Subject: small camera quadcopter for filming indoors

Hello,

We sell FPV gear online and need our own guarded 2.5-inch camera quadcopter, for slow filming near people. We expect to sell 10,000 a year at about €300 without battery, so we must buy it at about €170, video set included.

It must fit within 175 x 175 mm seen from above. Ready to fly it must weigh under 250 g, the legal limit, with a 14.8 V battery of up to 75 g and 30 mm width. We want five minutes of gentle flight from 700 mAh, and full thrust of at least twice the weight. Use is in dry conditions. People nearby should see its lights from the sides and behind.

It will hit walls and be handled. A 50 N sideways push on the guard must not reach the propellers. Allow 20 N from a finger on the lens, 20 N when someone lifts it by the top, and 40 N for plugging the battery in or out. The battery must stay on in a jolt of 100 times its weight. Boxed, the craft must survive a 1 m drop.

Returns hurt us. Owners must be able to replace propellers, guard and camera top without soldering.

The picture must be free of motor shake, and the camera adjustable from at least 15° up to 5° down. It must take these:
- video unit 30 x 30 mm, 6 W, four M2 on a 25.5 mm square; its USB-C port must be reachable (plug 12.35 x 6.5 mm)
- camera body 13.4 x 12.4 x 10.5 mm, and later one 20 mm wide with two M2 threads a side, 16 mm apart, and two antennas
- antenna stems of 3.1 mm
- positioning module 15 x 15 x 5.5 mm, receiver 17 x 11 mm
- stock 63 mm propellers, XT30 battery plug, 15 mm strap

Regards,
Purchasing

---

Coordinates: x to the craft's left, y aft, z up from the top of the main plate, origin in the middle of the rotors. Sizes are in mm.

**What the brief loads**

At 250 g the weight is 2.45 N, so each rotor hovers at 0.61 N. For strength I take 3 N a rotor. The battery jolt is 0.075 kg x 9.81 x 100 = 74 N. The other loads stand in the brief.

**Rotors, rings and the space between them**

1. *Four rings in one piece.* Four separate guards would each need their own fixings and pass a knock to one motor mount. One moulding joins the rings and also walls in the electronics. A full cage would keep fingers out from above and below, but its bars would cost mass and thrust. I choose rings, though left open they let a finger into the blades; the check below keeps that open.

2. *Ring size.* The bore radius is 32.7 and the propeller's is 31.5, so the tips clear by 1.2. The rings are 74.8 outside. With motors at x ±42.1 and y ±39.1 the craft measures 159 x 153. The propeller and its screws lie between z = 12.4 and 18.7; the ring covers 12.4 to 19.2, so a wall meets the ring first.

3. *Board turned 45°.* The flight board is 42 square. Set straight, its rounded corner would stand 30 from a rotor axis, inside the bore. Turned, its corners point into the gaps between the rings and its edges stay about 36 from the axes. Each edge then faces its own motor.

4. *Direct drive.* Bought size 1404 motors turn 4600 rpm/V, or 68,000 rpm unloaded at 14.8 V. I estimate 4 mN m a rotor in hover and 18 mN m at 42,000 rpm. The motor gives 15 mN m continuously and 28 mN m at peak, so full throttle is for bursts. No reducer is needed, and each motor brings its own two ball bearings.

**A flat frame under a moulded guard**

5. *Main plate: phenolic laminate, 2.5 thick, routed.* Carbon laminate would be stiffer, but it costs more and conducts, and the motor leads lie flat on the rails. The price aim decides for phenolic. Windows of 32.8 radius open the plate under each propeller, leaving side rails 5.7 wide. If one rail alone carried a rotor: 3 N x 32.7 / (5.7 x 2.5²/6) = 17 MPa, low for this laminate, which bears about 100 MPa in bending.

6. *Guard: PA6-GF30, injection moulded.* Glass-filled nylon keeps the rings stiff against the 50 N push. All walls draw up or down, so the mould needs no slides, which also serves the price. Three screws from below and two from above into aluminium posts at x ±42.1 hold it to the plate.

7. *Lights out of harm's way.* Under the lip the ring's band stands back 2.4. The LED strip is 0.9 thick, so it sits 1.5 behind the edge that takes knocks. Its ends tuck in behind a bumper at the nose.

**Keeping motor shake out of the picture**

8. *Float the whole top.* Dampers under the camera alone would carry only 3.6 g. With the video unit and antenna also on them, the bought items alone weigh 12.2 g, which lowers the natural frequency by √(12.2/3.6) = 1.8 on the same dampers. The canopy adds to that. It therefore carries all three on five hollow silicone balls of 30 Shore A.

9. *Soft, but not loose.* Necks snapped into holes could pull out when someone lifts the top. A shoulder screw passes through each waist damper into a buckle under the guard's deck. Its 10 mm shoulder seats on the buckle and leaves the head 0.2 above the damper, so the ball stays free. Each screw takes 10 N of the lift.

10. *Tilt by two screws a side.* The canopy's cheeks are 20 apart, as the later camera needs. A cradle brings the small camera to that width. The lower screws are the pivot; the upper ones, 16 away, clamp in an arc slot with 27° of travel, from 20° up to 7° down. A finger on the lens ring's upper edge pushes 7.8 + 7.1 = 14.9 off the pivot: 20 N x 14.9 = 298 N mm. At 0.04 N m each upper screw clamps with about 100 N; four rubbing faces at a friction of 0.2 hold 4 x 0.2 x 100 x 16 = 1280 N mm, so locking patches and creep may take three quarters of it.

11. *Canopy and hood: polycarbonate.* It is tough in thin walls. A window in each flank is 8.2 high and passes a 6.5 high USB-C plug with rounded corners. Roof openings let out the video unit's heat. The unit hangs from two aluminium mounts of stepped section, 1.5 g each; full bars would add 1.5 g a pair. Two ears are meant for the later antennas.

**What sticks out must give**

12. The antenna stands in a soft TPU mount, which bends when the box is dropped. The tail pod is TPU too. It carries the positioning module and receiver and ends at y = 75.7, ahead of the rings' rear edge at 76.5.

**Battery underneath**

13. Two aluminium anchors, 31.6 apart inside, take the strap and leave room for a 30 wide pack. Each carries 37 N in the jolt. A fork of the main plate's laminate grips the XT30 plug by its waist, so the 40 N never reaches the solder joints.

**Wires**

14. Three leads from each motor run through a sleeve on the side rail to the waist, then inward to the board. They are soldered, as are the battery and capacitor leads. Thin leads join the flight board through keyed plugs of two, five, six and seven ways, so none fits another's socket. The video lead has 60 of slack, to plug in with the canopy held aside. The video unit's coaxial leads stay on the floating top.

**Making**

- Routed phenolic laminate: main plate, plug plate. One set-up each, no tooling to pay for.
- Injection moulded, where 10,000 a year pays for the tools: guard and camera cradle (PA6-GF30); canopy and hood (PC); nose piece, waist triangles and lens ring (PC-ABS); latch buckles (PA6); tail pod, antenna mount and capacitor holder (TPU).
- Pressed silicone: dampers. Die-cut EPDM: grip pads.
- Aluminium: posts turned, strap anchors milled, video mounts sawn from an extrusion.
- FR4, etched and placed: flight board, USB board.
- Bought: motors, propellers, video set, radio modules, light strip, capacitor, connectors, strap, grommets, inserts and screws.

**Assembly**

1. Build the top: video unit on its mounts, camera in its cradle, hood, antenna.
2. Fit triangles, light strip, regulator, dampers and buckles to the guard.
3. Fit press nuts and the flight board's screws to the plate, since the anchors cover two of their heads; then the USB board, battery plug, anchors and motors.
4. Set the flight board on grommets and solder the heavy leads. Add the tail pod, plug in the tail and USB leads, then fit and solder the capacitor and add the lock nuts.
5. Stand the posts and nose piece on the plate, lower the guard and drive its five screws.
6. Plug in light and video through the open bay, snap on the canopy, drive the latch screws.
7. Fit propellers, grip pads and strap.

For service, every screw takes a 1.3 hex key. Two latch screws and one plug free the top; five more screws and the light plug free the guard.

**Check against the brief**

- 175 x 175: met, 159 x 153.
- Under 250 g: missed with the heaviest pack. The pieces add up to 172 g; I estimate 4 g more for leads and solder and 3 g for the components on the boards. 179 + 75 = 254 g; a 70 g pack gives 249 g. Before release the craft must lose more than 4 g. The main plate weighs 7.1 g per mm of thickness, so to save that alone it would have to be thinner than 1.9; how thin it can go before it bends or shakes too much has to be worked out. The model doesn't have this change yet: it still has the 2.5 thick plate.
- Five minutes: to be tested. At an estimated 5 A, 80% of 700 mAh lasts 0.56 / 5 x 60 = 6.7 minutes.
- Twice the weight: to be tested. An estimated 2.5 N a rotor gives four times. That would draw 34 A, so the board takes the throttle back at the plug's 30 A.
- 50 N on the guard: to be tested. I estimate that the ring moves 0.7 of its 1.2 gap; a harder knock can touch the blades.
- 20 N on the lens: the tilt clamp holds by the sum above; how far the canopy sinks on its dampers is to be tested.
- 20 N lift, 40 N on the plug, battery jolt, 1 m drop: to be tested.
- Tilt: met, 20° up to 7° down.
- Shake-free picture: to be tested.
- Lights: met at the sides and back; the nose has none.
- Repair without soldering: met for propellers, guard and top. A new guard takes over the light strip and its regulator on fresh tape. A motor or flight board still needs an iron.
- Video unit's USB port: met, through the left flank window, for a plug whose corners are rounded by 1.2 or more; the window's lower corners are cut off. A square-cornered plug fouls them, so they must be opened up before release.
- Later camera and antennas: met for the camera, with cheeks 20.1 apart at the pivot and screws 16 apart; not yet for the antennas, whose 3.1 stems lie loose in the ears' 3.2 bores. These must be narrowed, and the ears' hold is then to be tested.
- Battery width and strap: met, with 31.6 between the anchors for a 30 wide pack and a strap way of 16.
- Other listed parts: met, with video screws 25.5 apart, 10.7 of length for the 10.5 camera body, a soft 2.9 bore for the antenna stem, a 15.1 square pocket for the positioning module, 17.1 of width for the receiver and 65.4 bores for the propellers.
- Cooling of the 6 W video unit: to be tested.
- Price: not costed; parts, tools and assembly have to be added up against the €170 before release. Phenolic plates, a guard mould without slides and catalogue motors and propellers serve it.

One hazard stays open: the rings are open above and below, and people are near. The buyer has to be asked whether that will do; if not, the guard needs bars, whose mass and lost thrust must be worked out. One more trade-off: without a battery the craft rests on the anchor screws, not on the pads under its motors.

design.py (build123d, millimetres) builds the pieces and their assembly, and ends with product, the parts list, where each made piece names the folder of its shop programs. Its other words: bodies: what moves as one, the first standing still; joins: how the copies of a body hold; joints: a tree, each at 0 in the pose drawn; holds_by: the pair that keeps a setting, or hand, or load; flexible: thin and springy; stops: copies that meet at the end of a range; springs: their two ends; cables: drawn only; order: each copy with the way it comes from, and how far; show: about six seconds of the product at work; flexes: a piece that bends as the hinge; yearly: how many are made in a year; spec: the ratings, loads, sizes and flows of such a product; drives: what moves each axis; tools: tool points with their payload; balances: it walks, flies, swims or balances. Part 1 of 3:

FILE: design.py
"""Guarded 2.5-inch FPV camera quadcopter. x to the craft's left, y aft, z up; heights count from the top of the main plate."""
import math
from functools import cache

from build123d import *


SIDES = (1, -1)
DRAFT = 0.6
LIFT = 6.5                                  # top of the main plate over the floor

# M2 hardware
M2, M2_PITCH, M2_CLEAR, M2_PILOT, FILLED_PILOT = 2.0, 0.4, 2.2, 1.6, 1.7   # the wider pilot is for glass-filled nylon
BUTTON_D, BUTTON_H, HEX_KEY = 3.8, 1.3, 1.3
CSK_D = 3.8                                 # DIN 7991 head, 90 degrees
WAFER_D, WAFER_H = 4.0, 0.5                 # flush head; its seat is flat, so as not to wedge polycarbonate
INSERT_D, INSERT_L = 3.0, 3.0               # knurled brass heat-set insert
NUT_AF, NUT_H, THIN_NUT_H, LOCK_NUT_H = 4.0, 1.6, 1.0, 2.2
PRESS_NUT_D, PRESS_NUT_H, PRESS_NUT_SHANK, PRESS_NUT_HOLE = 4.4, 1.5, 1.4, 3.2

# Rotor pattern
MOTOR_X, MOTOR_Y = 42.1, 39.1
ROTORS = {"front left": (1, -1), "front right": (-1, -1), "rear right": (-1, 1), "rear left": (1, 1)}
ROTOR_AT = [(a * MOTOR_X, b * MOTOR_Y) for a, b in ROTORS.values()]
BLADE_HEADING = 150

# Size 1404 motor: four M2 on a 9 circle, 1.5 shaft, two M2 5 apart for the propeller
MOTOR_PCD, SHAFT_D, PROP_SCREW_PITCH = 9.0, 1.5, 5.0
BELL_D, BELL_LOW, BELL_SEAM, BELL_RIM, BELL_TOP = 18.3, 4.1, 10.0, 12.0, 12.4
BELL_HUB_D, BELL_HUB_LOW, BELL_SPOKES, SPOKE_W = 8.6, 10.4, 6, 1.1
BASE_D, BASE_LOW, BASE_TOP, LEG_D = 12.6, 2.2, 3.4, 3.6
TUBE_D, TUBE_TOP = 5.4, 9.6
BEARING_D, BEARING_W, BEARING_RACE = 4.0, 2.0, 2.6   # 681X ZZ
STATOR_D, STATOR_H, STATOR_LOW, SLOTS, TOOTH_W = 14.0, 4.0, 5.3, 9, 1.3
POLES, AIR_GAP, MAGNET_T = 12, 0.15, 1.2
SHAFT_LOW, SHAFT_TOP, CLIP_T = 1.2, 16.4, 0.4
SHEATH_W, SHEATH_H, SHEATH_WALL = 4.6, 1.9, 0.25   # heat-shrink over the three leads
BOOT_FROM, BOOT_TO, LEAD_SLEEVE = (5.4, 2.9), (13, 1.2), (9.2, 19.2)   # from the motor's axis and up; along the rail from the waist
MOTOR_HOLES = [(a * MOTOR_PCD / 2 / math.sqrt(2), b * MOTOR_PCD / 2 / math.sqrt(2)) for a in SIDES for b in SIDES]

# Propeller; blade rows: radius, width seen from above, height of the chord's middle, sweep, thickness
PROP_D, PROP_PITCH, HUB_D, HUB_H, BLADES = 63.0, 44.0, 9.0, 5.0, 3
BLADE_Z, BLADE_SLOPE, BLADE_CAMBER, TRAILING_EDGE, ROOT_FILLET = 3.0, 0.45, 0.05, 0.25, 0.6   # the slope is the steepest, near the hub
BLADE_TIP = [(0, -9), (22, -9), (31.6, -3.4, 2.5), (31.6, 1.8, 2.5), (22, 7.6), (0, 7.6)]
BLADE = [(3.2, 4.8, 2.3, 0, 2.2), (5.5, 6.8, 2.5, 0, 1.6), (8, 9.2, 2.8, 0, 1.2), (13, 11.6, BLADE_Z, 0, 0.95), (19, 11.2, BLADE_Z, -0.3, 0.8), (25.5, 9.6, BLADE_Z, -0.6, 0.65), (32, 7.2, BLADE_Z, -0.9, 0.55)]

# Main plate
PLATE_T, PAD_R, RAIL_W, WAIST_PAD_R = 2.5, 6.7, 5.7, 4.1
PLATE_EDGE = [(3.8, -52, 0.5), (4.3, -50.2, 1.2), (MOTOR_X, -43.2), (MOTOR_X + RAIL_W / 2, -MOTOR_Y), (MOTOR_X + RAIL_W / 2, MOTOR_Y), (MOTOR_X, 45.2), (14, 53, 3)]
FRONT_BAR, REAR_BAR = [(0, -45.5), (MOTOR_X, -38)], [(0, 49.5), (MOTOR_X, 38)]   # inner edges
PLATE_WINDOW, PLATE_CORNER = 15.0, 1.5      # middle window
STACK = 25.5                                # square hole pattern of flight board and video unit
STACK_AT = [(STACK / math.sqrt(2) * a, STACK / math.sqrt(2) * b) for a, b in ((1, 0), (0, 1), (-1, 0), (0, -1))]
POST_D, POST_H = 3.5, 14.0
POST_AT = [(s * MOTOR_X, 0) for s in SIDES]
FRONT_BOSS, REAR_BOSSES = (0, -48.3), [(s * 4.6, 45.7) for s in SIDES]
POD_SCREWS, POD_PEG, NOSE_PEGS = [(s * 7.2, 50.2) for s in SIDES], (0, 50.2), [(s * 4.7, -47.4) for s in SIDES]
PILOT_D, PILOT_L = 2.1, 2.2                 # pegs that stand in the plate's M2 clearance holes
FOOT_D, FOOT_H = 5.0, 1.5

# Guard
RING_R, BORE_R, RING_LOW, RING_LIP, RING_TOP = 37.4, 32.7, 12.4, 16.3, 19.2
SIDE_BLEND, REAR_BLEND, FRONT_BLEND = 15.0, 15.0, 30.0
REBATE, INLET_R, RIM_R = 2.4, 2.7, 1.3      # the band under the lip stands back, so that knocks miss the light strip on it
DECK_TOP, DECK_T, DUCT_WALL = 17.2, 1.2, 1.3
DECK_ALONG = [(-60.5, RING_TOP + 1), (-57.5, DECK_TOP, 4), (52, DECK_TOP, 5), (55, RING_TOP + 1)]
DECK_ACROSS = [(34.8, DECK_TOP, 4), (37.8, RING_TOP + 1)]
BAY_R, BAY_X, BAY_Y = 38.5, 21.2, 21.3
DUCT_FRONT, DUCT_SIDE, DUCT_ARCH = -52.3, 33.8, 3.0
DUCT_FLUTE = (-46.7, 3.8, 10.3, 0.35)       # middle, width, height, depth
DUCT_REAR = [(53.4, 0), (56.4, 8, 10), (62.5, RING_LOW + 0.2)]
LEAD_NOTCH_X, LEAD_NOTCH_H = 32.4, 3.0
BUMPER = [(17, RING_LOW - 0.1, 2.5), (19.8, RING_LIP + 0.1, 2.5), (24, RING_LIP + 0.1), (24, RING_TOP)]
BUMPER_T, STRIP_END = 1.3, 13.5             # the strip's ends are tucked into slots behind the bumper
HOLLOW_FRONT = [(10, -63), (12.5, -60.7), (14.5, -60.7)]   # the hollow under the deck steps round those slots, and leaves a full wall
BOSS_D, BOSS_HOLE, RIB_T = 4.0, 5.5, 1.0
POST_HEAD_Z, POST_HEAD_D = 18.1, 4.4
TRIANGLE = [(50.2, 0, 0.7), (59.5, -4.8, 0.7), (59.5, 4.8, 0.7)]
TRIANGLE_T, PEG_X, PEG_D, PEG_H = 1.0, 56.2, 2.4, 2.0
STRIP_H, STRIP_T = 2.0, 0.9

# Nose piece; rows: height, front, half width
NOSE = [(0, -51, 8.6), (1, -54, 9.8), (2.6, -56.6, 10.6), (5, -59, 11.2), (8.5, -60.7, 11.6), (12.3, -61.2, 11.8)]
NOSE_ROOM = [(1.2, -51.5, 8), (2.2, -54.1, 9), (3.6, -56.1, 9.6), (5.8, -58, 10), (9, -59.5, 10.4), (13, -60, 10.6)]
NOSE_T, NOSE_CORNER, NOSE_SLOTS, NOSE_SLOT_W, NOSE_SLOT_PITCH, NOSE_SLOT_Z = 1.2, 4.0, 5, 1.1, 2.5, (1.5, 9.6)
TONGUE_END = (6.4, -46.0, 1.4)              # half width, end and corner of the tongue that carries the pegs

# Dampers
LUG_LOW, LUG_T, LUG_R, LUG_SLIT = 21.0, 1.6, 4.7, 1.0
BALL_D, NECK_D, FLANGE_D, FLANGE_H, DAMPER_BORE = 7.6, 4.2, 6.8, 1.5, 2.7
DAMPER_HOLLOW, FLOAT_ANGLE = 5.2, 1.5
FRONT_DAMPER, SIDE_DAMPER, REAR_DAMPER = (6.3, -56.6), (25.7, 0), (0, 36.6)
LATCH_AT = [(s * SIDE_DAMPER[0], 0) for s in SIDES]
DAMPER_AT = [*((s * FRONT_DAMPER[0], FRONT_DAMPER[1]) for s in SIDES), *LATCH_AT, REAR_DAMPER]
DAMPER_TOP = LUG_LOW + LUG_T + FLANGE_H
# The latch screw's shoulder seats on the buckle, and leaves its head clear of the damper
LATCH_HEAD_D, LATCH_SHOULDER, LATCH_THREAD, LATCH_PLAY = 5.0, (2.5, 10.0), 4.0, 0.2
BUCKLE_AF, BUCKLE_H, BUCKLE_PRESS, POCKET_WALL, POCKET_H = 7.0, 3.6, 0.08, 0.9, 3.0   # a hexagon, pressed into its pocket under the deck
BUCKLE_TOP = DAMPER_TOP + LATCH_PLAY - LATCH_SHOULDER[1]

# Canopy; outlines are (x, y) or (y, z), with a corner radius
CANOPY_WALL, CHEEK_IN, CHEEK_OUT, RECESS_X, FLANK_IN, FLANK_OUT = 1.4, 10.0, 13.2, 11.5, 16.9, 18.4
CANOPY_PLAN = [(CHEEK_OUT, -67), (CHEEK_OUT, -25.5, 4), (FLANK_OUT, -19.5, 4), (FLANK_OUT, 19, 4.5), (11.4, 22, 1.5), (7, 53.5, 4), (4, 57.5, 1.5)]
CANOPY_ROOM = [(11.6, -27.8), (11.6, -25, 4), (FLANK_IN, -18.9, 2.5), (FLANK_IN, 18, 3), (10.1, 21, 2.5), (5.75, 53, 3), (3.4, 56.2, 0.8)]
ROOF = [(-21, 47.6), (13, 44.7, 55), (60, 26.3)]
CHEEK_TOP = [(-57.6, 46, 3.5), (-45, 46.6, 20), (-25, 46.6, 8)]
CHIN, CHEEK_BEVEL = (-65.3, 28, 4), 0.8
SHOULDER_SILL = 35.2
SILL = [(-58.5, LUG_LOW, 1), (-38.8, LUG_LOW, 3.5), (-34.2, 31.5, 4), (-27.5, 35.2, 5), (-20, 35.8, 5), (-6.2, LUG_LOW), (6.2, LUG_LOW), (15, 26, 16), (20, SHOULDER_SILL, 1), (25, SHOULDER_SILL, 5), (60, 22.8)]
SPINE_R, SPINE_X, SPINE_Y, SPINE_STEP = 52.5, 58.0, -3.0, 0.7
SCOOP_X, SCOOP_Y, SCOOP_FLAT, SCOOP_R, SCOOP_FLOOR = 56.3, -2.5, 41.8, 7.0, 41.2
BROW_Y, BROW, BROW_W = -27.5, [(-29, 43.4), (-23.6, 48)], 7.2
VENTS, VENT_W, VENT_PITCH, VENT_Y = 5, 1.5, 2.7, (-26.2, -20.5)
ROOF_WINDOW = [(3.4, -6.8, 2), (3.4, 7.5, 2)]
TAIL_SLOT = [(4.1, 27, 3.9), (3.5, 51.6, 3.3)]
TAIL_BEVEL, SLOT_BEVEL, LUG_BLEND = 0.8, 0.5, 1.2
STIRRUP_L, STIRRUP_W = 8.4, 10.4
CHEEK_WINDOW = [(-53.9, 43.2, 0.9), (-49.8, 33.5, 3), (-56.7, 23.6, 1), (-59.2, 23.6, 1), (-60.9, 27.2, 2)]
CHEEK_RECESS = [(-51.6, 44.4, 1.2), (-47.5, 33.2, 4), (-53.9, 24, 1.6), (-42, 24, 2.5), (-34.9, 39.5, 2.5), (-37.3, 45.2, 1.2)]
FLANK_WINDOW = [(-10.3, 34.4, 0.3), (-3.4, 26.2, 1), (3.4, 26.2, 2), (9.2, 29.2, 9), (12.3, 34.4, 0.3)]
BIND_HOLE, BIND_SIZE = (7.4, 25.4), (1.5, 1.2)
FLANK_SCREW_Y, FLANK_SCREW_Z = 5.5, 37.2
EAR_ROOT, EAR_YAW, EAR_PITCH, EAR_AXIS_Z, EAR_BORE, EAR_W = (12.1, 20), 15, 32, 34.5, 3.2, 6.2
EAR_TOP = [(-1, 40.6), (3.5, 41.6), (5.3, 40.8), (5.6, 39.2), (11.4, 42.6), (12, 45), (15.7, 47.2)]
EAR_BOTTOM = [(-1, 35.3), (7, 35.3), (13.9, 37.6), (15.7, 47.2)]
EAR_CHANNEL = (5.3, 11.6)

# Camera tilt: two M2 on each side, 16 apart, on a 20 wide mount
PIVOT_Y, PIVOT_Z, CAMERA_SCREWS, TILT, TILT_TRAVEL = -48.3, 26.3, 16.0, 30, 27
CLAMP_Y, CLAMP_Z = PIVOT_Y + CAMERA_SCREWS * math.sin(math.radians(TILT)), PIVOT_Z + CAMERA_SCREWS * math.cos(math.radians(TILT))
SPARE_HOLE = (-44.3, 35.1, 1.8)
HOOD_T, HOOD_GAP = 1.3, 0.03                # cheeks and hood legs spring, and the screws draw them shut
CLAMP_PAD = [(-1.8, 3), (2.2, 0.7), (2.2, -5.4, 1.9), (-1.8, -5.4, 1.9)]   # inside each leg, from the clamp screw; it bears on the floor of the cheek's recess
HOOD_ROWS = [(-56, [(4, 55.4), (5.9, 53.9), (11.3, 53.2), (14.4, 50.4)]), (-45, [(4.9, 55.7), (7.1, 54), (11.3, 52.4), (14.4, 49.2)]),
             (-34, [(5.9, 54.2), (8.4, 52), (11.1, 49.7), (14.4, 46.6)]), (-25, [(6.7, 51.8), (9.2, 50), (11, 47.4), (14.4, 44.2)])]
HOOD_PLAN = [(4, -55.2, 0.6), (6.1, -53, 1), (9.1, -50.8), (9.4, -49.8), (11.8, -48.2, 2), (16, -41.8), (16, -36), (10.7, -32.4, 1), (8.3, -26, 0.6), (6.6, -26, 0.6), (3.6, -29.3, 1)]
HOOD_WAIST = 47.4
HOOD_LEG = [(-45.1, 48.6), (-42.3, 44.3, 4), (-43.4, 32.8, 5), (-51.8, 26.6, 2.1), (-48.2, 23.4, 2.1), (-39, 30.2, 3), (-34.2, 48.6)]
HOOD_PANEL, HOOD_PANEL_DEPTH = [(1.8, -44.8, 0.4), (3.1, -34.2, 0.4)], 0.3
LENS_Y, LENS_Z, LENS_TILT = -58.4, 38.3, 20
LENS_RING_L, LENS_LIP, BARREL_D = 4.4, 1.5, 11.8
LENS_RING_D, LENS_D, CAMERA_W, CAMERA_H, CAMERA_FRONT, CAMERA_BACK = 14.2, 11.4, 13.4, 12.4, 6.0, 16.5
CRADLE_W, CRADLE_TOP, CRADLE_LOW, CRADLE_FRONT, CRADLE_BACK = 16.4, 9.4, -8.3, 3.0, 19.5
CRADLE_BOSS_X = 5.2                         # inner end of the bosses
HOOK_W, HOOK_T, HOOK_ROOT, HOOK_SLIT, HOOK_BARB, HOOK_PLAY = 4.0, 1.0, 10.0, 0.8, 0.4, 0.2

# Video unit and its antenna
VIDEO_W, VIDEO_PCB, VIDEO_PORT_Y = 30.0, 1.2, 0.9
MOUNT_W, MOUNT_H, MOUNT_L = 6.0, 4.0, 30.0
MOUNT_FOOT = (4.2, 1.5)                     # hangs the unit so that a USB-C plug of 12.35 x 6.5 passes the flank window
MOUNT_STEP = (3.3, 0.8)                     # the upper inner corner is left out to save weight; both pairs of screws keep over 2 of thread
ANTENNA_PLUG, ANTENNA_BARBS = (26.8, 44.6), [(30.8, 31.8), (42.8, 27.5)]   # the antenna mount in the tail slot, with a pair of barbs on each side of the stirrup
ANTENNA_RINGS = (5.5, 9.5)                  # along its bore
ANTENNA_ROOT, ANTENNA_LEAN, STEM_D, STEM_L, CAP_D, CAP_L = (28.5, 26.6), 38.5, 3.1, 32.2, 14.8, 15.0

# Tail pod; the positioning module is 15 x 15 x 5.5
POD_W = 20.0
POD_FOOT, POD_FOOT_H = [(8.4, 48.1, 1), (9.8, 51.6), (9.8, 53.3)], 5.6   # stands on the plate
POD_KEY, POD_KEY_Y, POD_KEY_Z, POD_PLAY = (1.0, 1.6), 53.7, (7, 12), 0.05   # a key on each side slides into a groove of the guard
POD_SIDE = [(51.3, 0), (51.3, 12.1), (56.6, 12.1), (57.2, 14.7), (60.7, 14.6), (74.4, 6.4), (75.7, 1.8), (75, -1.4), (67.6, -0.3), (64.8, -2.2), (62.8, -4.3), (56.6, -3.8), (53, -1), (53, 0)]
GPS_AT, GPS_TILT, GPS_W, GPS_H, PATCH_W, PATCH_H = (67.4, 10.7), 32, 15.0, 5.5, 12.0, 3.5
GPS_LIP = 0.8
RECEIVER, RECEIVER_AT = (17, 11, 2.4), (-1.2, -9.5)   # down the slope and under the module's face
DIPOLE_AT, DIPOLE_L, DIPOLE_D, DIPOLE_TIP = (62, -1.3), 53.6, 1.0, (11.5, 1.9)
DIPOLE_HUB, CLIP_BORE, CLIP_THROAT = (3.2, 2.2), 0.9, (0.5, 1.4)   # the soft clip grips the wire, and the hub lies between its two halves

# Boards, plug and battery fittings
BOARD_W, BOARD_T, BOARD_CORNER, BOARD_HOLE = 42.0, 1.6, 5.0, 3.2
PHASE_PITCH, PHASE_PAD = 5.0, 19.4          # three motor pads at each edge of the flight board
BATTERY_PAD, BATTERY_HOLE = (18.7, 10.4), 2.7   # plus; minus lies across the aft corner
CAN_PADS = [(19.2, 14.8), (18.6, 17.9)]      # plus, minus
# JST SH top-entry sockets, as place and angle on their board; those for video and light stand under the open bay
VIDEO_SOCKET, USB_SOCKET, TAIL_SOCKET, LIGHT_SOCKET, ADAPTER_SOCKET = (-8.1, -7.1, 180), (1.9, -10.3, 180), (10.4, -3.4, -90), (10.4, 5.0, -90), (0, 3.1, 180)
LIGHT_WAYS, USB_WAYS, VIDEO_WAYS, TAIL_WAYS = 2, 5, 6, 7   # no lead fits another's socket
SH_PITCH, SH_W, SH_OFFSET, SOCKET_H, SH_PLUG_H, MATED_H = 1.0, 2.9, 0.45, 4.25, 5.0, 6.3
SH_GRIP = 0.04                              # the plug's keys are wider than their slots, and hold it by friction
MOTOR_LEAD_D, WIRE_D, LEAD_BEND = 1.2, 0.6, 6.0
GROMMET_D, GROMMET_LIP = 4.8, 2.2           # lips as fitted, squeezed 0.3 each by the lock nut
BOARD_Z, STACK_TOP = NUT_H + GROMMET_LIP, NUT_H + 2 * GROMMET_LIP + BOARD_T
USB_Y, USB_BOARD, USB_SCREW, USB_SLOT = -34.6, (13, 21.6, 1.0), 8.2, (11, 10.4)
WASHER_T, REGULATOR_Y = 0.3, 27.4
PLUG_Y, PLUG, PLUG_LOW, PLUG_PITCH, PLUG_WAIST = 38.5, (5.2, 10.2, 10.5), -6.0, 5.0, 4.0   # XT30
FORK_T, FORK_W, FORK_Y, FORK_SCREWS = PLATE_T, 13.0, (26.5, 43.5), [(s * 3.5, 29.8) for s in SIDES]
CAN_AT, CAN_D, CAN_L, SLEEVE_T, SLEEVE_Y = (9, -11, 19), 8.0, 16.0, 0.9, (-8, 3)
CAN_GROOVE, GROOVE_DEPTH, HOLDER_FOOT = 2.4, 0.35, 1.2   # the can's crimp, from its lead end
ANCHOR_X, ANCHOR_SCREW, ANCHOR_W, ANCHOR_L, ANCHOR_H, ANCHOR_GAP = 18.3, 11.3, 5.0, 28.0, 2.8, (16, 1.3)
ANCHOR_AT = [(a * ANCHOR_X, b * ANCHOR_SCREW) for a in SIDES for b in SIDES]
STRAP_W, STRAP_T = 15.0, 1.0
GRIP, GRIP_CORNER, GRIP_Y = (14, 8, 1.5), 2.0, (12.5, -12.5)


# ---------------------------------------------------------------- sketching aids

def outline(points, plane=Plane.XY):
    """A closed outline through (u, v) or (u, v, corner radius)."""
    corners = [tuple(p[:2]) for p in points]
    if sum(a[0] * b[1] - a[1] * b[0] for a, b in zip(corners, corners[1:] + corners[:1])) < 0:
        corners.reverse()
    with BuildSketch() as sketch:
        Polygon(*corners, align=None)
        for u, v, radius in (p for p in points if len(p) > 2):
            fillet(sketch.vertices().sort_by_distance((u, v, 0))[0], radius)
    return plane * sketch.sketch.face()


def both(half):
    """Half an outline and its mirror image."""
    return [*half, *((-p[0], *p[1:]) for p in reversed(half))]


def hexagon(across):
    """With a flat toward each side."""
    with BuildSketch() as sketch:
        RegularPolygon(across / 2, 6, major_radius=False, rotation=30)
    return sketch.sketch.face()


def level(z):
    return Plane.XY.offset(z)


def side(x):
    return Plane.YZ.offset(x)


def front(y):
    return Plane.XZ.offset(-y)


def lean(z):
    """What the draft takes off a canopy wall at height z."""
    return (z - LUG_LOW) * math.tan(math.radians(DRAFT))


UP, DOWN = (Align.CENTER, Align.CENTER, Align.MIN), (Align.CENTER, Align.CENTER, Align.MAX)


def pilot():
    """A peg under z = 0, with its lead-in."""
    with BuildPart() as peg:
        Cylinder(PILOT_D / 2, PILOT_L, align=DOWN)
        chamfer(peg.edges().sort_by(Axis.Z)[0], 0.3)
    return peg.part


# ---------------------------------------------------------------- main plate and its fittings

@cache
def plate_face():
    rail_in = MOTOR_X - RAIL_W / 2
    with BuildSketch() as plate:
        add(outline(both(PLATE_EDGE)))
        for way, (inner, outer) in ((-1, FRONT_BAR), (1, REAR_BAR)):
            with BuildSketch(mode=Mode.PRIVATE) as window:
                add(outline([(0, 0), inner, outer, (rail_in, outer[1]), (rail_in, 0)]))
                with Locations((MOTOR_X, way * MOTOR_Y)):
                    Circle(BORE_R + 0.1, mode=Mode.INTERSECT)
                    Circle(PAD_R, mode=Mode.SUBTRACT)
                fillet(window.vertices(), PLATE_CORNER + 0.5)
                mirror(about=Plane.YZ)
            add(window.sketch, mode=Mode.SUBTRACT)
        with Locations(*ROTOR_AT):
            Circle(PAD_R - 0.01)
        with Locations((MOTOR_X + 0.2, 0), (-MOTOR_X - 0.2, 0)):
            Circle(WAIST_PAD_R)
        rim = plate.face().outer_wire().vertices()
        fillet([v for v in rim if abs(v.X) > 30], 3)
        RectangleRounded(PLATE_WINDOW, PLATE_WINDOW, 2, rotation=45, mode=Mode.SUBTRACT)
        with Locations((0, USB_Y)):
            RectangleRounded(*USB_SLOT, PLATE_CORNER, mode=Mode.SUBTRACT)
        with Locations((0, PLUG_Y)):
            RectangleRounded(PLUG[0] + 0.6, PLUG[1] + 0.6, 1.1, mode=Mode.SUBTRACT)
    return plate.face()


PLATE_PLAIN = [(x + a, y + b) for x, y in ROTOR_AT for a, b in MOTOR_HOLES]
PLATE_PEGS = [POD_PEG, *NOSE_PEGS]
PLATE_SUNK = [*STACK_AT, *POST_AT, FRONT_BOSS, *REAR_BOSSES, *POD_SCREWS, *FORK_SCREWS, *((0, USB_Y + s * USB_SCREW) for s in SIDES)]


def make_main_plate():
    with BuildPart() as plate:
        extrude(plate_face(), PLATE_T, dir=(0, 0, -1))
        with Locations(*PLATE_PLAIN, *PLATE_PEGS):
            Hole(M2_CLEAR / 2)
        with Locations(*ANCHOR_AT):
            Hole(PRESS_NUT_HOLE / 2)
        with Locations(*(Location((x, y, -PLATE_T), (180, 0, 0)) for x, y in PLATE_SUNK)):
            CounterSinkHole(M2_CLEAR / 2, CSK_D / 2, counter_sink_angle=90)
    return plate.part


def make_post():
    with BuildPart() as post:
        Cylinder(POST_D / 2, POST_H, align=UP)
        chamfer(post.edges().filter_by(GeomType.CIRCLE), 0.2)
        Hole(M2 / 2)
    return post.part


def make_strap_anchor():
    with BuildPart() as anchor:
        with BuildSketch():
            RectangleRounded(ANCHOR_W, ANCHOR_L, 1.5)
            with Locations((0, ANCHOR_SCREW), (0, -ANCHOR_SCREW)):
                Circle(M2_CLEAR / 2, mode=Mode.SUBTRACT)
        extrude(amount=-ANCHOR_H)
        Box(2 * ANCHOR_W, *ANCHOR_GAP, align=DOWN, mode=Mode.SUBTRACT)
    return anchor.part


def make_strap():
    """Hook-and-loop strap through both anchors; it goes round the battery, and is drawn as a plain loop"""
    top, low = -0.2, PLATE_T - LIFT
    with BuildPart() as strap:
        with BuildSketch(front(STRAP_W / 2)):
            with Locations((0, (top + low) / 2)):
                RectangleRounded(2 * ANCHOR_X + ANCHOR_W + 2 * STRAP_T + 1, top - low, 1.6)
                RectangleRounded(2 * ANCHOR_X + ANCHOR_W + 1, top - low - 2 * STRAP_T, 0.6, mode=Mode.SUBTRACT)
        extrude(amount=STRAP_W)
    return strap.part


def make_grip_pad():
    with BuildPart() as pad:
        with BuildSketch():
            RectangleRounded(GRIP[0], GRIP[1], GRIP_CORNER)
        extrude(amount=GRIP[2])
    return pad.part


def make_landing_pad():
    with BuildPart() as pad:
        Cone(FOOT_D / 2 - 0.4, FOOT_D / 2, FOOT_H, align=DOWN)
    return pad.part


def make_plug_plate():
    """A fork that holds the battery plug by its waist."""
    root = PLUG_Y - PLUG[1] / 2 - 0.1
    with BuildPart() as fork:
        with BuildSketch():
            add(outline(both([(FORK_W / 2, FORK_Y[0], 2), (FORK_W / 2, FORK_Y[1], 1.5), (PLUG_WAIST / 2 + 0.1, FORK_Y[1], 1), (PLUG_WAIST / 2 + 0.1, root, 1.1)])))
            with Locations(*FORK_SCREWS):
                Circle(M2_CLEAR / 2, mode=Mode.SUBTRACT)
        extrude(amount=FORK_T)
    return fork.part


def make_battery_plug():
    """XT30, male: two 2 mm pins 5 apart in a keyed shroud."""
    w, l, h = PLUG
    with BuildPart() as plug:
        with BuildSketch(level(PLUG_LOW)):
            RectangleRounded(w, l, 1.2)
        extrude(amount=h)
        with Locations(*((s * (PLUG_WAIST + w) / 2, 0, 0) for s in SIDES)):
            Box(w, l, FORK_T + 0.05, align=UP, mode=Mode.SUBTRACT)
        extrude(outline(both([(2, -4.5), (2, 3.2), (0.9, 4.5)]), level(PLUG_LOW)), 5.5, mode=Mode.SUBTRACT)
        with Locations(*((0, s * PLUG_PITCH / 2, PLUG_LOW + 1) for s in SIDES)):
            Cylinder(1, h + 1.5, align=UP)
    return plug.part


# ---------------------------------------------------------------- guard

def blend_centres():
    """Centre and radius of the four hollow arcs that join the rings."""
    reach = lambda radius, half: math.sqrt((RING_R + radius) ** 2 - half ** 2)
    out = MOTOR_X + reach(SIDE_BLEND, MOTOR_Y)
    return [((0, -MOTOR_Y - reach(FRONT_BLEND, MOTOR_X)), FRONT_BLEND), ((out, 0), SIDE_BLEND), ((0, MOTOR_Y + reach(REAR_BLEND, MOTOR_X)), REAR_BLEND), ((-out, 0), SIDE_BLEND)]


def rim_face(inset, z):
    """The guard's outline, drawn in by inset."""
    rings = [Vector(a * MOTOR_X, b * MOTOR_Y, z) for a, b in ((1, -1), (1, 1), (-1, 1), (-1, -1))]
    blends = [(Vector(*c, z), r) for c, r in blend_centres()]
    toward = lambda a, b, far: a + (b - a).normalized() * far
    radius = RING_R - inset
    with BuildLine() as rim:
        for k, ring in enumerate(rings):
            (before, _), (after, hollow) = blends[k], blends[(k + 1) % 4]
            ThreePointArc(toward(ring, before, radius), toward(ring, Vector(0, 0, z), -radius), toward(ring, after, radius))
            ThreePointArc(toward(ring, after, radius), toward(after, Vector(0, 0, z), hollow + inset), toward(rings[(k + 1) % 4], after, radius))
    return Face(rim.wire())


def duct_radius(z):
    """Radius of the bore at height z."""
    return BORE_R + (RING_LIP - z) * math.tan(math.radians(DRAFT))


def make_guard():
    under = DECK_TOP - DECK_T
    with BuildPart() as ducts:
        with Locations(*ROTOR_AT):
            Cone(duct_radius(0) + DUCT_WALL - 0.1, duct_radius(0) + DUCT_WALL + 0.15, RING_LIP, align=UP)
        with BuildPart(mode=Mode.INTERSECT):
            extrude(outline([(DUCT_FRONT + 0.2, 0), *DUCT_REAR, (62.5, RING_LIP), (-60, RING_LIP), (-60, RING_LOW + 0.2), (DUCT_FRONT, RING_LOW + 0.2, DUCT_ARCH)], side(0)), 80, both=True)
            extrude(outline(both([(LEAD_NOTCH_X, 0), (LEAD_NOTCH_X + 0.2, LEAD_NOTCH_H, 0.5), (DUCT_SIDE - 0.2, LEAD_NOTCH_H), (DUCT_SIDE, RING_LIP)]), front(0)), 80, both=True, mode=Mode.INTERSECT)
            with Locations((0, 0, RING_LOW)):
                Box(200, 200, RING_LIP - RING_LOW, align=UP)
    with BuildPart() as hollow:
        extrude(outline(both([*HOLLOW_FRONT, (33, -30), (61.5, -14), (61.5, 14), (33, 30), (14, 56)]), level(under)), -under, taper=-1)
        for (centre, radius), wall in zip(blend_centres(), (1.6, *3 * [REBATE + 1.8])):
            with Locations(centre):
                Cone(radius + wall - 0.3, radius + wall, under, align=UP, mode=Mode.SUBTRACT)
    with BuildPart() as guard:
        # lip with its rounded inlets
        extrude(rim_face(0, RING_LIP), RING_TOP - RING_LIP, dir=(0, 0, 1), taper=1)
        fillet(guard.faces().sort_by(Axis.Z)[-1].edges(), RIM_R)
        with Locations(*((x, y, RING_LIP) for x, y in ROTOR_AT)):
            Cone(BORE_R, BORE_R + 0.05, RING_TOP - RING_LIP, align=UP, mode=Mode.SUBTRACT)
        fillet([e for w in guard.faces().sort_by(Axis.Z)[-1].inner_wires() for e in w.edges()], INLET_R)
        # lower band, and the bumper that hangs from the lip at the nose
        with BuildPart():
            loft([rim_face(REBATE, RING_LIP), rim_face(REBATE + 0.06, RING_LOW)], ruled=True)
            with BuildPart():
                loft([rim_face(0, RING_LIP), rim_face(0.06, RING_LOW)], ruled=True)
                with BuildPart(mode=Mode.SUBTRACT):
                    loft([rim_face(BUMPER_T, RING_LIP), rim_face(BUMPER_T - 0.06, RING_LOW)], ruled=True)
                    extrude(outline(both([(STRIP_END - 0.6, 0), (STRIP_END - 0.3, RING_TOP)]), front(-55)), 25, mode=Mode.SUBTRACT)
                extrude(outline(both(BUMPER), front(-55)), 25, mode=Mode.INTERSECT)
            add(hollow.part, mode=Mode.SUBTRACT)
            add(ducts.part)
            # grooved pads for the tail pod's keys
            for s in SIDES:
                cheek, (deep, wide) = POD_W / 2 + POD_PLAY, POD_KEY
                loft([outline([(s * (cheek + d), 50.6), (s * 12, 50.6), (s * 14, 55.9 - d), (s * (cheek + d), 55.9 - d)], level(z)) for z, d in ((POD_KEY_Z[0] + 1, 0.05), (under + 0.1, -0.02))])
                rows = ((0, 0.5), (POD_KEY_Z[0] + 0.9, 0.4), (POD_KEY_Z[0] + 1.6, POD_PLAY + 0.04), (POD_KEY_Z[1] + 0.2, POD_PLAY))
                loft([outline([(s * x, POD_KEY_Y + t * (wide / 2 + d)) for x, t in ((cheek - 1, -1), (cheek + deep + d / 3, -1), (cheek + deep + d / 3, 1), (cheek - 1, 1))], level(z)) for z, d in rows],
                     ruled=True, mode=Mode.SUBTRACT)
            with Locations(*((x, y, -1) for x, y in ROTOR_AT)):
                Cone(duct_radius(-1), BORE_R, RING_LIP + 1, align=UP, mode=Mode.SUBTRACT)
            middle, wide, high, deep = DUCT_FLUTE
            for s in SIDES:
                heading = math.degrees(math.asin((-MOTOR_Y - middle) / BORE_R))
                with BuildSketch(Location((s * MOTOR_X, -MOTOR_Y), 90 + s * (90 + heading))):
                    with Locations((duct_radius(0) + deep - 1, 0)):
                        Rectangle(2, wide)
                extrude(amount=high, taper=DRAFT, mode=Mode.SUBTRACT)
        # sunken deck and its bay
        with BuildPart(mode=Mode.SUBTRACT):
            extrude(outline(DECK_ALONG, side(0)), 50, both=True)
            extrude(outline(both(DECK_ACROSS), front(0)), 70, both=True, mode=Mode.INTERSECT)
        with Locations(*((x, y, DECK_TOP) for x, y in DAMPER_AT[:2])):
            Cone(BALL_D / 2 + 0.1, BALL_D / 2 + 0.3, 3, align=UP, mode=Mode.SUBTRACT)
        with BuildSketch(level(under)) as bay:
            Rectangle(2 * BAY_X, 2 * BAY_Y)
            with Locations(*ROTOR_AT):
                Circle(BAY_R, mode=Mode.SUBTRACT)
            fillet(bay.vertices(), 3)
            with Locations(*DAMPER_AT):
                Circle(NECK_D / 2)
        extrude(amount=DECK_T + 0.5, mode=Mode.SUBTRACT)
        # screw bosses with ribs to the duct walls
        for (x, y), foot in ((FRONT_BOSS, NOSE_T), *((p, 0) for p in REAR_BOSSES)):
            with Locations((x, y, foot)):
                Cone(BOSS_D / 2, BOSS_D / 2 + 0.15, under - foot, align=UP)
        for (x, y), wall in ((FRONT_BOSS, 9.8), (FRONT_BOSS, -9.8), *zip(REAR_BOSSES, (9.1, -9.1))):
            with BuildSketch(level(under)):
                with Locations(((x + wall) / 2, y)):
                    Rectangle(abs(wall - x), RIB_T + 0.2)
            extrude(amount=-9, taper=DRAFT)
        # notch for the light strip's lead
        extrude(outline(both([(1.2, 50), (1.2, 53.4)]), level(under)), -4, taper=-DRAFT, mode=Mode.SUBTRACT)
        with Locations((*FRONT_BOSS, NOSE_T), *REAR_BOSSES):
            Cylinder(FILLED_PILOT / 2, BOSS_HOLE, align=UP, mode=Mode.SUBTRACT)
        # pockets for the latch buckles, round the dampers' lower flanges
        mouth = BUCKLE_TOP - POCKET_H
        for x, y in LATCH_AT:
            extrude(Pos(x, y, mouth) * hexagon(BUCKLE_AF + 2 * POCKET_WALL), under - mouth, taper=-DRAFT)
            extrude(Pos(x, y, mouth) * hexagon(BUCKLE_AF), POCKET_H, mode=Mode.SUBTRACT)
            with Locations((x, y, BUCKLE_TOP)):
                Cone(BUCKLE_AF / 2 - 0.03, BUCKLE_AF / 2 - 0.05, under - BUCKLE_TOP, align=UP, mode=Mode.SUBTRACT)
        # seats of the posts
        with Locations(*((x, y, POST_H - 1) for x, y in POST_AT)):
            Cone(3, 3.1, under - POST_H + 1, align=UP)
            Cone(POST_D / 2 + 0.25, POST_D / 2 + 0.05, 1, align=UP, mode=Mode.SUBTRACT)
        with Locations(*((x, y, RING_TOP) for x, y in POST_AT)):
            CounterBoreHole(M2_CLEAR / 2, POST_HEAD_D / 2, RING_TOP - POST_HEAD_Z, RING_TOP - POST_H)
        for s in SIDES:
            extrude(offset(outline([(s * x, y, r) for x, y, r in TRIANGLE], level(RING_TOP - TRIANGLE_T)), 0.1, mode=Mode.PRIVATE), 2, dir=(0, 0, 1), mode=Mode.SUBTRACT)
            with Locations((s * PEG_X, 0, under)):
                Cylinder(PEG_D / 2, 3, align=UP, mode=Mode.SUBTRACT)
    return guard.part


def make_light_strip():
    low = RING_LIP - STRIP_H
    with BuildPart() as strip:
        extrude(rim_face(REBATE - STRIP_T, low), STRIP_H, dir=(0, 0, 1))
        extrude(rim_face(REBATE, low), STRIP_H, dir=(0, 0, 1), mode=Mode.SUBTRACT)
        extrude(outline(both([(STRIP_END, 0), (STRIP_END, RING_TOP)]), front(-55)), 25, mode=Mode.SUBTRACT)
    return strip.part


def make_waist_triangle():
    with BuildPart() as trim:
        extrude(outline([(x - PEG_X, y, r) for x, y, r in TRIANGLE]), TRIANGLE_T)
        Cylinder(PEG_D / 2 - 0.05, PEG_H, align=DOWN)
        chamfer(trim.faces().sort_by(Axis.Z)[0].edges(), 0.3)
    return trim.part


def nose_loft(rows, corner, back):
    with BuildPart() as skin:
        loft([outline(both([(half - 1.2, y, corner), (half + 0.8, back)]), level(z)) for z, y, half in rows])
    return skin.part


def nose_slots():
    with BuildPart() as slots:
        with BuildSketch(front(DUCT_FRONT - 1.3)):
            with Locations((0, sum(NOSE_SLOT_Z) / 2)), GridLocations(NOSE_SLOT_PITCH, 0, NOSE_SLOTS, 1):
                SlotOverall(NOSE_SLOT_Z[1] - NOSE_SLOT_Z[0], NOSE_SLOT_W, rotation=90)
        extrude(amount=9, taper=-DRAFT)
    return slots.part


def nose_back(reach=15.0):
    """Where the nose piece ends against the guard's ducts."""
    with BuildPart() as back:
        extrude(outline([(DUCT_FRONT + 0.1, -1), (DUCT_FRONT - 0.15, RING_LOW + 0.3, DUCT_ARCH + 0.2), (-58, RING_LOW + 0.3), (-58, 14), (DUCT_FRONT + 2 * reach, 14), (DUCT_FRONT + 2 * reach, -1)], side(0)), reach, both=True)
    return back.part


def make_nose_piece():
    with BuildPart() as nose:
        add(nose_loft(NOSE, NOSE_CORNER, -44))
        add(nose_loft(NOSE_ROOM, NOSE_CORNER - 1, -43), mode=Mode.SUBTRACT)
        with BuildPart(mode=Mode.SUBTRACT):
            add(nose_back())
            # tongue under the guard's front boss
            extrude(outline(both([(7.5, DUCT_FRONT - 0.5), TONGUE_END]), level(-1)), NOSE_T + 1.1, mode=Mode.SUBTRACT)
        with Locations(FRONT_BOSS):
            Cylinder(M2_CLEAR / 2, NOSE_T, align=UP, mode=Mode.SUBTRACT)
        with Locations(*NOSE_PEGS):
            add(pilot())
        add(nose_slots(), mode=Mode.SUBTRACT)
    return nose.part


# ---------------------------------------------------------------- tail pod

GPS_PLANE = Plane((0, *GPS_AT), (1, 0, 0), (0, math.sin(math.radians(GPS_TILT)), math.cos(math.radians(GPS_TILT))))


def pod_pocket(reach=3.0):
    """Seat of the positioning module, whose board snaps under a lip at each end, with the way for its lead."""
    with BuildPart() as pocket:
        with BuildSketch(GPS_PLANE.offset(-GPS_H)):
            RectangleRounded(GPS_W + 0.1, GPS_W + 0.1, 0.5)
        extrude(amount=GPS_H - PATCH_H + 0.05)
        with BuildSketch(GPS_PLANE.offset(-GPS_H)):
            RectangleRounded(GPS_W + 0.1, GPS_W - 2 * GPS_LIP, 0.5)
        extrude(amount=GPS_H + reach, taper=-DRAFT)
        with BuildSketch(GPS_PLANE.offset(-GPS_H)):
            with Locations((0, -5.2)):
                RectangleRounded(6, 3, 1)
        extrude(amount=-1.7)
        with BuildSketch(GPS_PLANE.offset(-1.5)):
            with Locations((0, GPS_W / 2 - GPS_LIP)):
                Rectangle(3.4, 2.4)
        extrude(amount=1.5 + reach, taper=-DRAFT)
    return pocket.part


def pod_room(reach=22.0):
    """The receiver's room under the module, open to the front, and the way for its antenna's hub and lead."""
    half, top = RECEIVER[0] / 2 + 0.05, RECEIVER_AT[1] + RECEIVER[2] + 0.1
    across = lambda v: Plane(GPS_PLANE.from_local_coords((0, v, 0)), (1, 0, 0), -GPS_PLANE.y_dir)
    with BuildPart() as room:
        extrude(outline(both([(half, RECEIVER_AT[1]), (half, top)]), across(RECEIVER_AT[0] + RECEIVER[1] / 2)), reach, taper=-DRAFT)
        extrude(outline(both([(5.2, -15.4, 1), (5.2, RECEIVER_AT[1] + 1)]), across(-1.5)), reach - 5.8, taper=-DRAFT)
        wide, high = (size / 2 + POD_PLAY for size in DIPOLE_HUB)
        wire = GPS_PLANE.to_local_coords(Vector(0, *DIPOLE_AT)).Z
        extrude(outline(both([(wide, wire - high), (wide, wire + high)]), across(6)), 8, taper=-DRAFT)
    return room.part

def make_tail_pod():
    half = POD_W / 2
    with BuildPart() as pod:
        extrude(outline(POD_SIDE, side(0)), half, taper=1)
        extrude(outline([(half + 1, 57), (half, 58), (half - 0.7, 72), (half - 3.4, 76), (half + 1, 76)], level(-6)), 24, mode=Mode.SUBTRACT)
        with BuildSketch(Plane(GPS_PLANE.origin, (1, 0, 0), -GPS_PLANE.y_dir)):
            Polygon((half - 1.4, 0), (half + 1, -4.5), (half + 1, 1), (half - 1.4, 1), align=None)
        extrude(amount=12, both=True, mode=Mode.SUBTRACT)
        extrude(outline([(4.5, 7.2), (half + 1, 0), (half + 1, 7.2)], Plane((0, 72.2, 0), (1, 0, 0), (0, -1, 0))), -4, mode=Mode.SUBTRACT)
        with BuildSketch(side(half - 0.2)):
            with Locations((POD_KEY_Y, sum(POD_KEY_Z) / 2)):
                RectangleRounded(POD_KEY[1], POD_KEY_Z[1] - POD_KEY_Z[0], 0.5)
        extrude(amount=POD_KEY[0] + 0.2)
        mirror(about=Plane.YZ)
        extrude(outline(both(POD_FOOT)), POD_FOOT_H)
        with Locations(POD_PEG):
            add(pilot())
        (centre, radius) = blend_centres()[2]
        with BuildPart(mode=Mode.SUBTRACT):
            with Locations((0, 56, RING_LOW - 0.2)):
                Box(30, 12, 5, align=UP)
            with Locations((*centre, 0)):
                Cylinder(radius - 0.1, 20, align=UP, mode=Mode.SUBTRACT)
        add(pod_pocket(), mode=Mode.SUBTRACT)
        add(pod_room(), mode=Mode.SUBTRACT)
        # clip for the receiver's antenna
        with BuildSketch(side(0)):
            with Locations(Location(DIPOLE_AT, -90 - GPS_TILT)):
                Circle(CLIP_BORE / 2)
                add(outline(both([(CLIP_THROAT[0] / 2, 0), (CLIP_THROAT[0] / 2, CLIP_THROAT[1]), (1.2, 4.5)])))
        extrude(amount=half + 1, both=True, mode=Mode.SUBTRACT)
        with Locations(*POD_SCREWS):
            Cylinder(M2_PILOT / 2, POD_FOOT_H, align=UP, mode=Mode.SUBTRACT)
    return pod.part


def make_positioning_module():
    with BuildPart() as module:
        with BuildSketch(level(-GPS_H)):
            RectangleRounded(GPS_W, GPS_W, 0.6)
        extrude(amount=GPS_H - PATCH_H)
        with BuildSketch(level(-PATCH_H)):
            RectangleRounded(PATCH_W, PATCH_W, 0.8)
        extrude(amount=PATCH_H)
    return module.part


def make_receiver():
    with BuildPart() as receiver:
        Box(RECEIVER[0], RECEIVER[1], 1, align=UP)
        Box(RECEIVER[0] - 4, RECEIVER[1] - 3, RECEIVER[2], align=UP)
    return receiver.part


def make_receiver_antenna():
    tip, thick = DIPOLE_TIP
    with BuildPart() as dipole:
        Cylinder(DIPOLE_D / 2, DIPOLE_L - 2, rotation=(0, 90, 0))
        with Locations(*((s * (DIPOLE_L - tip) / 2, 0, 0) for s in SIDES)):
            Cylinder(thick / 2, tip, rotation=(0, 90, 0))
        Cylinder(DIPOLE_HUB[1] / 2, DIPOLE_HUB[0], rotation=(0, 90, 0))
        fillet([e for e in dipole.edges().filter_by(GeomType.CIRCLE) if e.radius > DIPOLE_D * 0.6], 0.4)
    return dipole.part


def make_light_regulator():
    with BuildPart() as regulator:
        Box(7, 11, 0.8, align=DOWN)
        Box(4, 6, 2.6, align=DOWN)
    return regulator.part


# ---------------------------------------------------------------- suspension

def make_damper():
    """Hollow ball of 30 Shore A with a neck and a flange at each end; z = 0 is the deck."""
    high, bore = LUG_LOW - DECK_TOP, DAMPER_BORE / 2
    with BuildPart() as damper:
        with BuildSketch(Plane.XZ):
            add(outline([(bore, -DECK_T - FLANGE_H), (FLANGE_D / 2, -DECK_T - FLANGE_H, 0.6), (FLANGE_D / 2, -DECK_T), (NECK_D / 2, -DECK_T), (NECK_D / 2, 0), (BALL_D / 2, 0, 1.2),
                         (BALL_D / 2, high, 1.2), (NECK_D / 2, high), (NECK_D / 2, high + LUG_T), (FLANGE_D / 2, high + LUG_T), (FLANGE_D / 2, high + LUG_T + FLANGE_H, 0.6), (bore, high + LUG_T + FLANGE_H),
                         (bore, high - 0.3), (DAMPER_HOLLOW / 2, high - 0.9, 0.8), (DAMPER_HOLLOW / 2, 0.9, 0.8), (bore, 0.3)]))
        revolve(axis=Axis.Z)
    return damper.part


def make_latch_buckle():
    with BuildPart() as buckle:
        extrude(hexagon(BUCKLE_AF + BUCKLE_PRESS), -BUCKLE_H)
        chamfer(buckle.edges().group_by(Axis.Z)[-1], 0.3)
        CounterBoreHole(M2_CLEAR / 2, INSERT_D / 2, INSERT_L)
    return buckle.part


# ---------------------------------------------------------------- canopy

def under_roof(drop):
    """Side outline of all that lies more than drop below the spine."""
    return outline([(-70, 0), (-70, ROOF[0][1] - drop), *((p[0], p[1] - drop, *p[2:]) for p in ROOF), (ROOF[-1][0], 0)], side(0))


def scoop(s, grow):
    """The hollow of one shoulder."""
    floor, radius = SCOOP_FLOOR - grow, SCOOP_R + grow
    with BuildPart() as hollow:
        with BuildSketch(Plane.XZ):
            add(outline([(0, floor), (SCOOP_FLAT + radius, floor, radius), (SCOOP_FLAT + radius, 56), (0, 56)]))
        revolve(axis=Axis.Z)
    return Pos(s * SCOOP_X, SCOOP_Y) * Rot(0, 0, 90 - 90 * s) * hollow.part


def brow(grow):
    """The slope down to the camera that carries the vents."""
    (y0, z0), (y1, z1) = BROW
    with BuildPart() as slope:
        extrude(outline([(y0 + grow, z0 - grow), (y1 + grow, z1 - grow), (y1 + grow, 52), (y0 + grow, 52)], side(0)), 14, both=True)
        extrude(outline(both([(BROW_W + 3.2 + 2 * grow, y0), (BROW_W + 2 * grow, y1 + 2 * grow)]), level(40)), 12, taper=-2, mode=Mode.INTERSECT)
    return slope.part


TAIL_SLOPE = Vector(0, ROOF[2][0] - ROOF[1][0], ROOF[2][1] - ROOF[1][1]).normalized()
TAIL_PLANE = Plane(Vector(0, *ROOF[1][:2]) + TAIL_SLOPE * 22.3, (1, 0, 0), Vector(1, 0, 0).cross(TAIL_SLOPE))


def on_tail(half, depth):
    """An outline seen from above, laid at a depth under the tail's sloping roof."""
    plane = TAIL_PLANE.offset(-depth)
    return outline(both([(x, (y - plane.origin.Y) / TAIL_SLOPE.Y, *r) for x, y, *r in half]), plane)


def tail_slot():
    with BuildPart() as slot:
        extrude(outline(both([(x - 0.2, y, r - 0.2) for x, y, r in TAIL_SLOT]), level(LUG_LOW + LUG_T)), 22, taper=-DRAFT)
    return slot.part


@cache
def canopy_room():
    """The space under the roof."""
    with BuildPart() as room:
        extrude(outline(both(CANOPY_ROOM), level(LUG_LOW)), 28, taper=DRAFT)
        extrude(under_roof(SPINE_STEP + 1.1), 20, both=True, mode=Mode.INTERSECT)
        add([scoop(s, CANOPY_WALL) for s in SIDES], mode=Mode.SUBTRACT)
        add(brow(1.0), mode=Mode.SUBTRACT)
        extrude(outline(both([(x + 1.1, y + dy, r + 1.1) for (x, y, r), dy in zip(TAIL_SLOT, (-1.3, 1.3))]), level(LUG_LOW)), 22, taper=-DRAFT, mode=Mode.SUBTRACT)
        extrude(outline(both([(FLANK_IN - 0.2, 12), (FLANK_IN - 0.2, 23)]), level(LUG_LOW)), SHOULDER_SILL - LUG_LOW, taper=DRAFT)
    return room.part


def camera_gap():
    """The space between the cheeks."""
    with BuildPart() as gap:
        extrude(outline(both([(CHEEK_IN, -70), (CHEEK_IN, BROW_Y)]), level(LUG_LOW)), 30, taper=-DRAFT)
    return gap.part


EAR_PLANE = Plane((*EAR_ROOT, 0), (math.sin(math.radians(EAR_YAW)), math.cos(math.radians(EAR_YAW)), 0), (math.cos(math.radians(EAR_YAW)), -math.sin(math.radians(EAR_YAW)), 0))


def ear_channel(start, end, way):
    """The antenna's bore between two stations of the ear, opened upward (1) or downward (-1)."""
    r, rise = EAR_BORE / 2, math.tan(math.radians(EAR_PITCH))
    sections = []
    for s in (start, end):
        plane = Plane(EAR_PLANE.from_local_coords((s, EAR_AXIS_Z + s * rise)), EAR_PLANE.z_dir, -EAR_PLANE.x_dir)
        sections.append(outline(both([(r, -way * r * 1.15, r * 0.95), (r + 0.25, way * 14)]), plane))
    with BuildPart() as channel:
        loft(sections)
    return channel.part


def ear_prism():
    """The left ear seen from above, with its draft."""
    plan = Plane(EAR_PLANE.from_local_coords((0, EAR_BOTTOM[0][1])), EAR_PLANE.x_dir, (0, 0, 1))
    half = EAR_W / 2
    with BuildPart() as prism:
        extrude(outline([(-2, -half - 1.8), (4.9, -half), (18, -half), (18, half), (-2, half)], plan), 14, taper=1)
    return prism.part


def ear():
    """Left holder for the second kind of antenna."""
    with BuildPart() as holder:
        extrude(outline([*EAR_TOP, *EAR_BOTTOM[-2::-1]], EAR_PLANE), 6, both=True)
        add(ear_prism(), mode=Mode.INTERSECT)
        for start, end, low in ((11.5, 18, 1.9), (-2, 5.5, 3.8)):
            slope = math.radians(EAR_PITCH if start > 0 else 0)
            origin = EAR_PLANE.from_local_coords((start, EAR_TOP[5][1] if start > 0 else EAR_TOP[1][1]))
            along = EAR_PLANE.x_dir * math.cos(slope) + Vector(0, 0, math.sin(slope))
            for s in SIDES if start > 0 else (1,):
                corner = [(s * 1.2, 0.6), (s * (EAR_W / 2 + 2), -low * 2), (s * 8, -low * 2), (s * 8, 0.6)]
                extrude(outline(corner, Plane(origin - along * 2 * (start > 0), EAR_PLANE.z_dir, -along)), -(end - start + 2 * (start > 0)), mode=Mode.SUBTRACT)
    return holder.part


def ear_openings():
    """What the cavity and what the core take out of the left ear."""
    a, b = EAR_CHANNEL
    return [ear_channel(a, b, 1)], [ear_channel(-3.5, a + 0.1, -1), ear_channel(b - 0.1, 18, -1)]


def tilt_slot():
    with BuildSketch() as slot:
        with BuildLine():
            arc = CenterArc((PIVOT_Y, PIVOT_Z), CAMERA_SCREWS, 90 - TILT, TILT_TRAVEL)
        SlotArc(arc, M2_CLEAR)
    return slot.sketch.face()


def wall_cuts():
    """Recess, windows and holes of the left cheek and flank."""
    with BuildPart() as cuts:
        extrude(outline(CHEEK_RECESS, side(RECESS_X)), 2, taper=-12)
        with Locations(Location((RECESS_X, PIVOT_Y, PIVOT_Z), (0, 90, 0))):
            Cone(2.6, 2.3, 2, align=UP, mode=Mode.SUBTRACT)
        # way in for the hood's pad, behind its leg
        ahead, behind = CLAMP_Y + CLAMP_PAD[0][0] - 0.2, CLAMP_Y + CLAMP_PAD[1][0] + 0.2
        extrude(outline([(ahead, 44), (behind, 44), (behind + 0.2, 48), (ahead - 0.2, 48)], side(RECESS_X)), 2)
        extrude(outline(CHEEK_WINDOW, side(CHEEK_IN)), 3.4, taper=-8)
        extrude(side(CHEEK_IN - 0.5) * tilt_slot(), 2.5, dir=(1, 0, 0))
        extrude(outline(FLANK_WINDOW, side(FLANK_IN - 0.5)), 2.2, taper=-6)
        for y, z, d in ((PIVOT_Y, PIVOT_Z, M2_CLEAR), SPARE_HOLE):
            with Locations(Location((CHEEK_IN - 0.5, y, z), (0, 90, 0))):
                Cylinder(d / 2, 4, align=UP)
        with BuildSketch(side(FLANK_IN - 0.5)):
            with Locations(BIND_HOLE):
                RectangleRounded(*BIND_SIZE, 0.25)
        extrude(amount=4)
        with Locations(*(Location((FLANK_OUT - lean(FLANK_SCREW_Z), s * FLANK_SCREW_Y, FLANK_SCREW_Z), (0, 90, 0)) for s in SIDES)):
            Cylinder(WAFER_D / 2 + 0.1, 2 * WAFER_H)
            Cylinder(M2_CLEAR / 2, 2, align=DOWN)
    return cuts.part


def front_lug(s):
    x, y = FRONT_DAMPER
    corners = [(CHEEK_IN + 1, y + LUG_R), (x - LUG_R, y + LUG_R, 4), (x - LUG_R, y - LUG_R, 4), (CHEEK_IN - 1.2, y - LUG_R, 3), (CHEEK_IN - 0.1, y - 1.3), (CHEEK_IN + 1, y - 1.3)]
    return outline([(s * u, *rest) for u, *rest in corners], level(LUG_LOW))


def canopy_side():
    return outline([CHIN, *CHEEK_TOP, *ROOF, *SILL[::-1]], side(0))


@cache
def make_canopy():
    with BuildPart() as ears:
        add(ear())
        mirror(about=Plane.YZ)
    with BuildPart() as canopy:
        extrude(outline(both(CANOPY_PLAN), level(LUG_LOW)), 28, taper=DRAFT)
        extrude(canopy_side(), 20, both=True, mode=Mode.INTERSECT)
        # spine, shoulders and brow
        with BuildPart(mode=Mode.SUBTRACT):
            with Locations(*(Location((s * SPINE_X, SPINE_Y, 44.5), (-7, 0, 90 - 90 * s)) for s in SIDES)):
                Cone(SPINE_R - 4.2, SPINE_R + 2.8, 10)
            extrude(under_roof(SPINE_STEP), 20, both=True, mode=Mode.SUBTRACT)
        add([scoop(s, 0) for s in SIDES], mode=Mode.SUBTRACT)
        add(brow(0), mode=Mode.SUBTRACT)
        # bevel along the front and top of each cheek
        with BuildPart(mode=Mode.SUBTRACT):
            root = CHEEK_OUT - 0.2 - CHEEK_BEVEL
            extrude(outline([(-70, CHIN[1]), (-25.5, CHIN[1]), (-25.5, 50), (-70, 50)], side(root)), 1.4)
            extrude(outline([(CHIN[0] - 3.85, CHIN[1] - 9), *CHEEK_TOP[:2], (-20, CHEEK_TOP[2][1]), (-20, CHIN[1] - 9)], side(root)), 1.4, taper=45, mode=Mode.SUBTRACT)
            mirror(about=Plane.YZ)
        # bevels along the tail, which run out at the shoulders, and round its slot
        with BuildPart(mode=Mode.SUBTRACT):
            root, *tip = CANOPY_PLAN[-3:]
            extrude(on_tail([(FLANK_OUT, root[1] + 2), (FLANK_OUT, ROOF[-1][0])], TAIL_BEVEL + 0.3), 2)
            extrude(on_tail([(root[0] + TAIL_BEVEL + 0.8, root[1] - 2), *((x + 0.2, y + 0.2, r + 1) for x, y, r in tip)], TAIL_BEVEL + 0.3), 2, taper=45, mode=Mode.SUBTRACT)
        extrude(on_tail([(x - 0.5, y + s * 0.5, r - 0.5) for (x, y, r), s in zip(TAIL_SLOT, SIDES)], SLOT_BEVEL + 0.4), 1.5, taper=-45, mode=Mode.SUBTRACT)
        add(ears.part)
        add([canopy_room(), camera_gap()], mode=Mode.SUBTRACT)
        # lugs and stirrup for the dampers
        for s in SIDES:
            tip = SIDE_DAMPER[0] + LUG_R
            extrude(front_lug(s), LUG_T)
            extrude(outline([(s * (FLANK_IN + 0.5), -6.1), (s * tip, -4.3, 4.3), (s * tip, 4.3, 4.3), (s * (FLANK_IN + 0.5), 6.1)], level(LUG_LOW)), LUG_T)
            wall, top = FLANK_OUT - 0.1, LUG_LOW + LUG_T - 0.05
            blend = [(wall - 0.5, top - 0.5), (wall + 2, top - 0.5), (wall + 2, top), (wall, top, LUG_BLEND), (wall, top + 2), (wall - 0.5, top + 2)]
            extrude(outline([(s * x, *rest) for x, *rest in blend], front(0)), 5.7, both=True)
        with BuildPart():
            with BuildSketch(level(LUG_LOW)):
                with Locations(REAR_DAMPER):
                    Rectangle(STIRRUP_W, STIRRUP_L)
            extrude(amount=18, taper=-DRAFT)
            extrude(under_roof(SPINE_STEP + 0.5), STIRRUP_W, both=True, mode=Mode.INTERSECT)
        add(tail_slot(), mode=Mode.SUBTRACT)
        with BuildSketch(level(LUG_LOW - 1)):
            for (x, y), heading in zip(DAMPER_AT, (180, 0, 0, 180, 90)):
                with Locations(Location((x, y), heading)):
                    Circle(NECK_D / 2)
                    Rectangle(LUG_R + 0.5, LUG_SLIT, align=(Align.MIN, Align.CENTER))
        extrude(amount=LUG_T + 2.1, mode=Mode.SUBTRACT)
        # openings
        with BuildSketch(level(41)):
            add(outline(both(ROOF_WINDOW)))
            with Locations((0, sum(VENT_Y) / 2)), GridLocations(VENT_PITCH, 0, VENTS, 1):
                RectangleRounded(VENT_W - 0.1, VENT_Y[1] - VENT_Y[0], 0.4)
        extrude(amount=8, taper=-DRAFT, mode=Mode.SUBTRACT)
        left = [*wall_cuts().solids(), *(s for group in ear_openings() for s in group)]
        add([*left, *(s.mirror(Plane.YZ) for s in left)], mode=Mode.SUBTRACT)
    return canopy.part
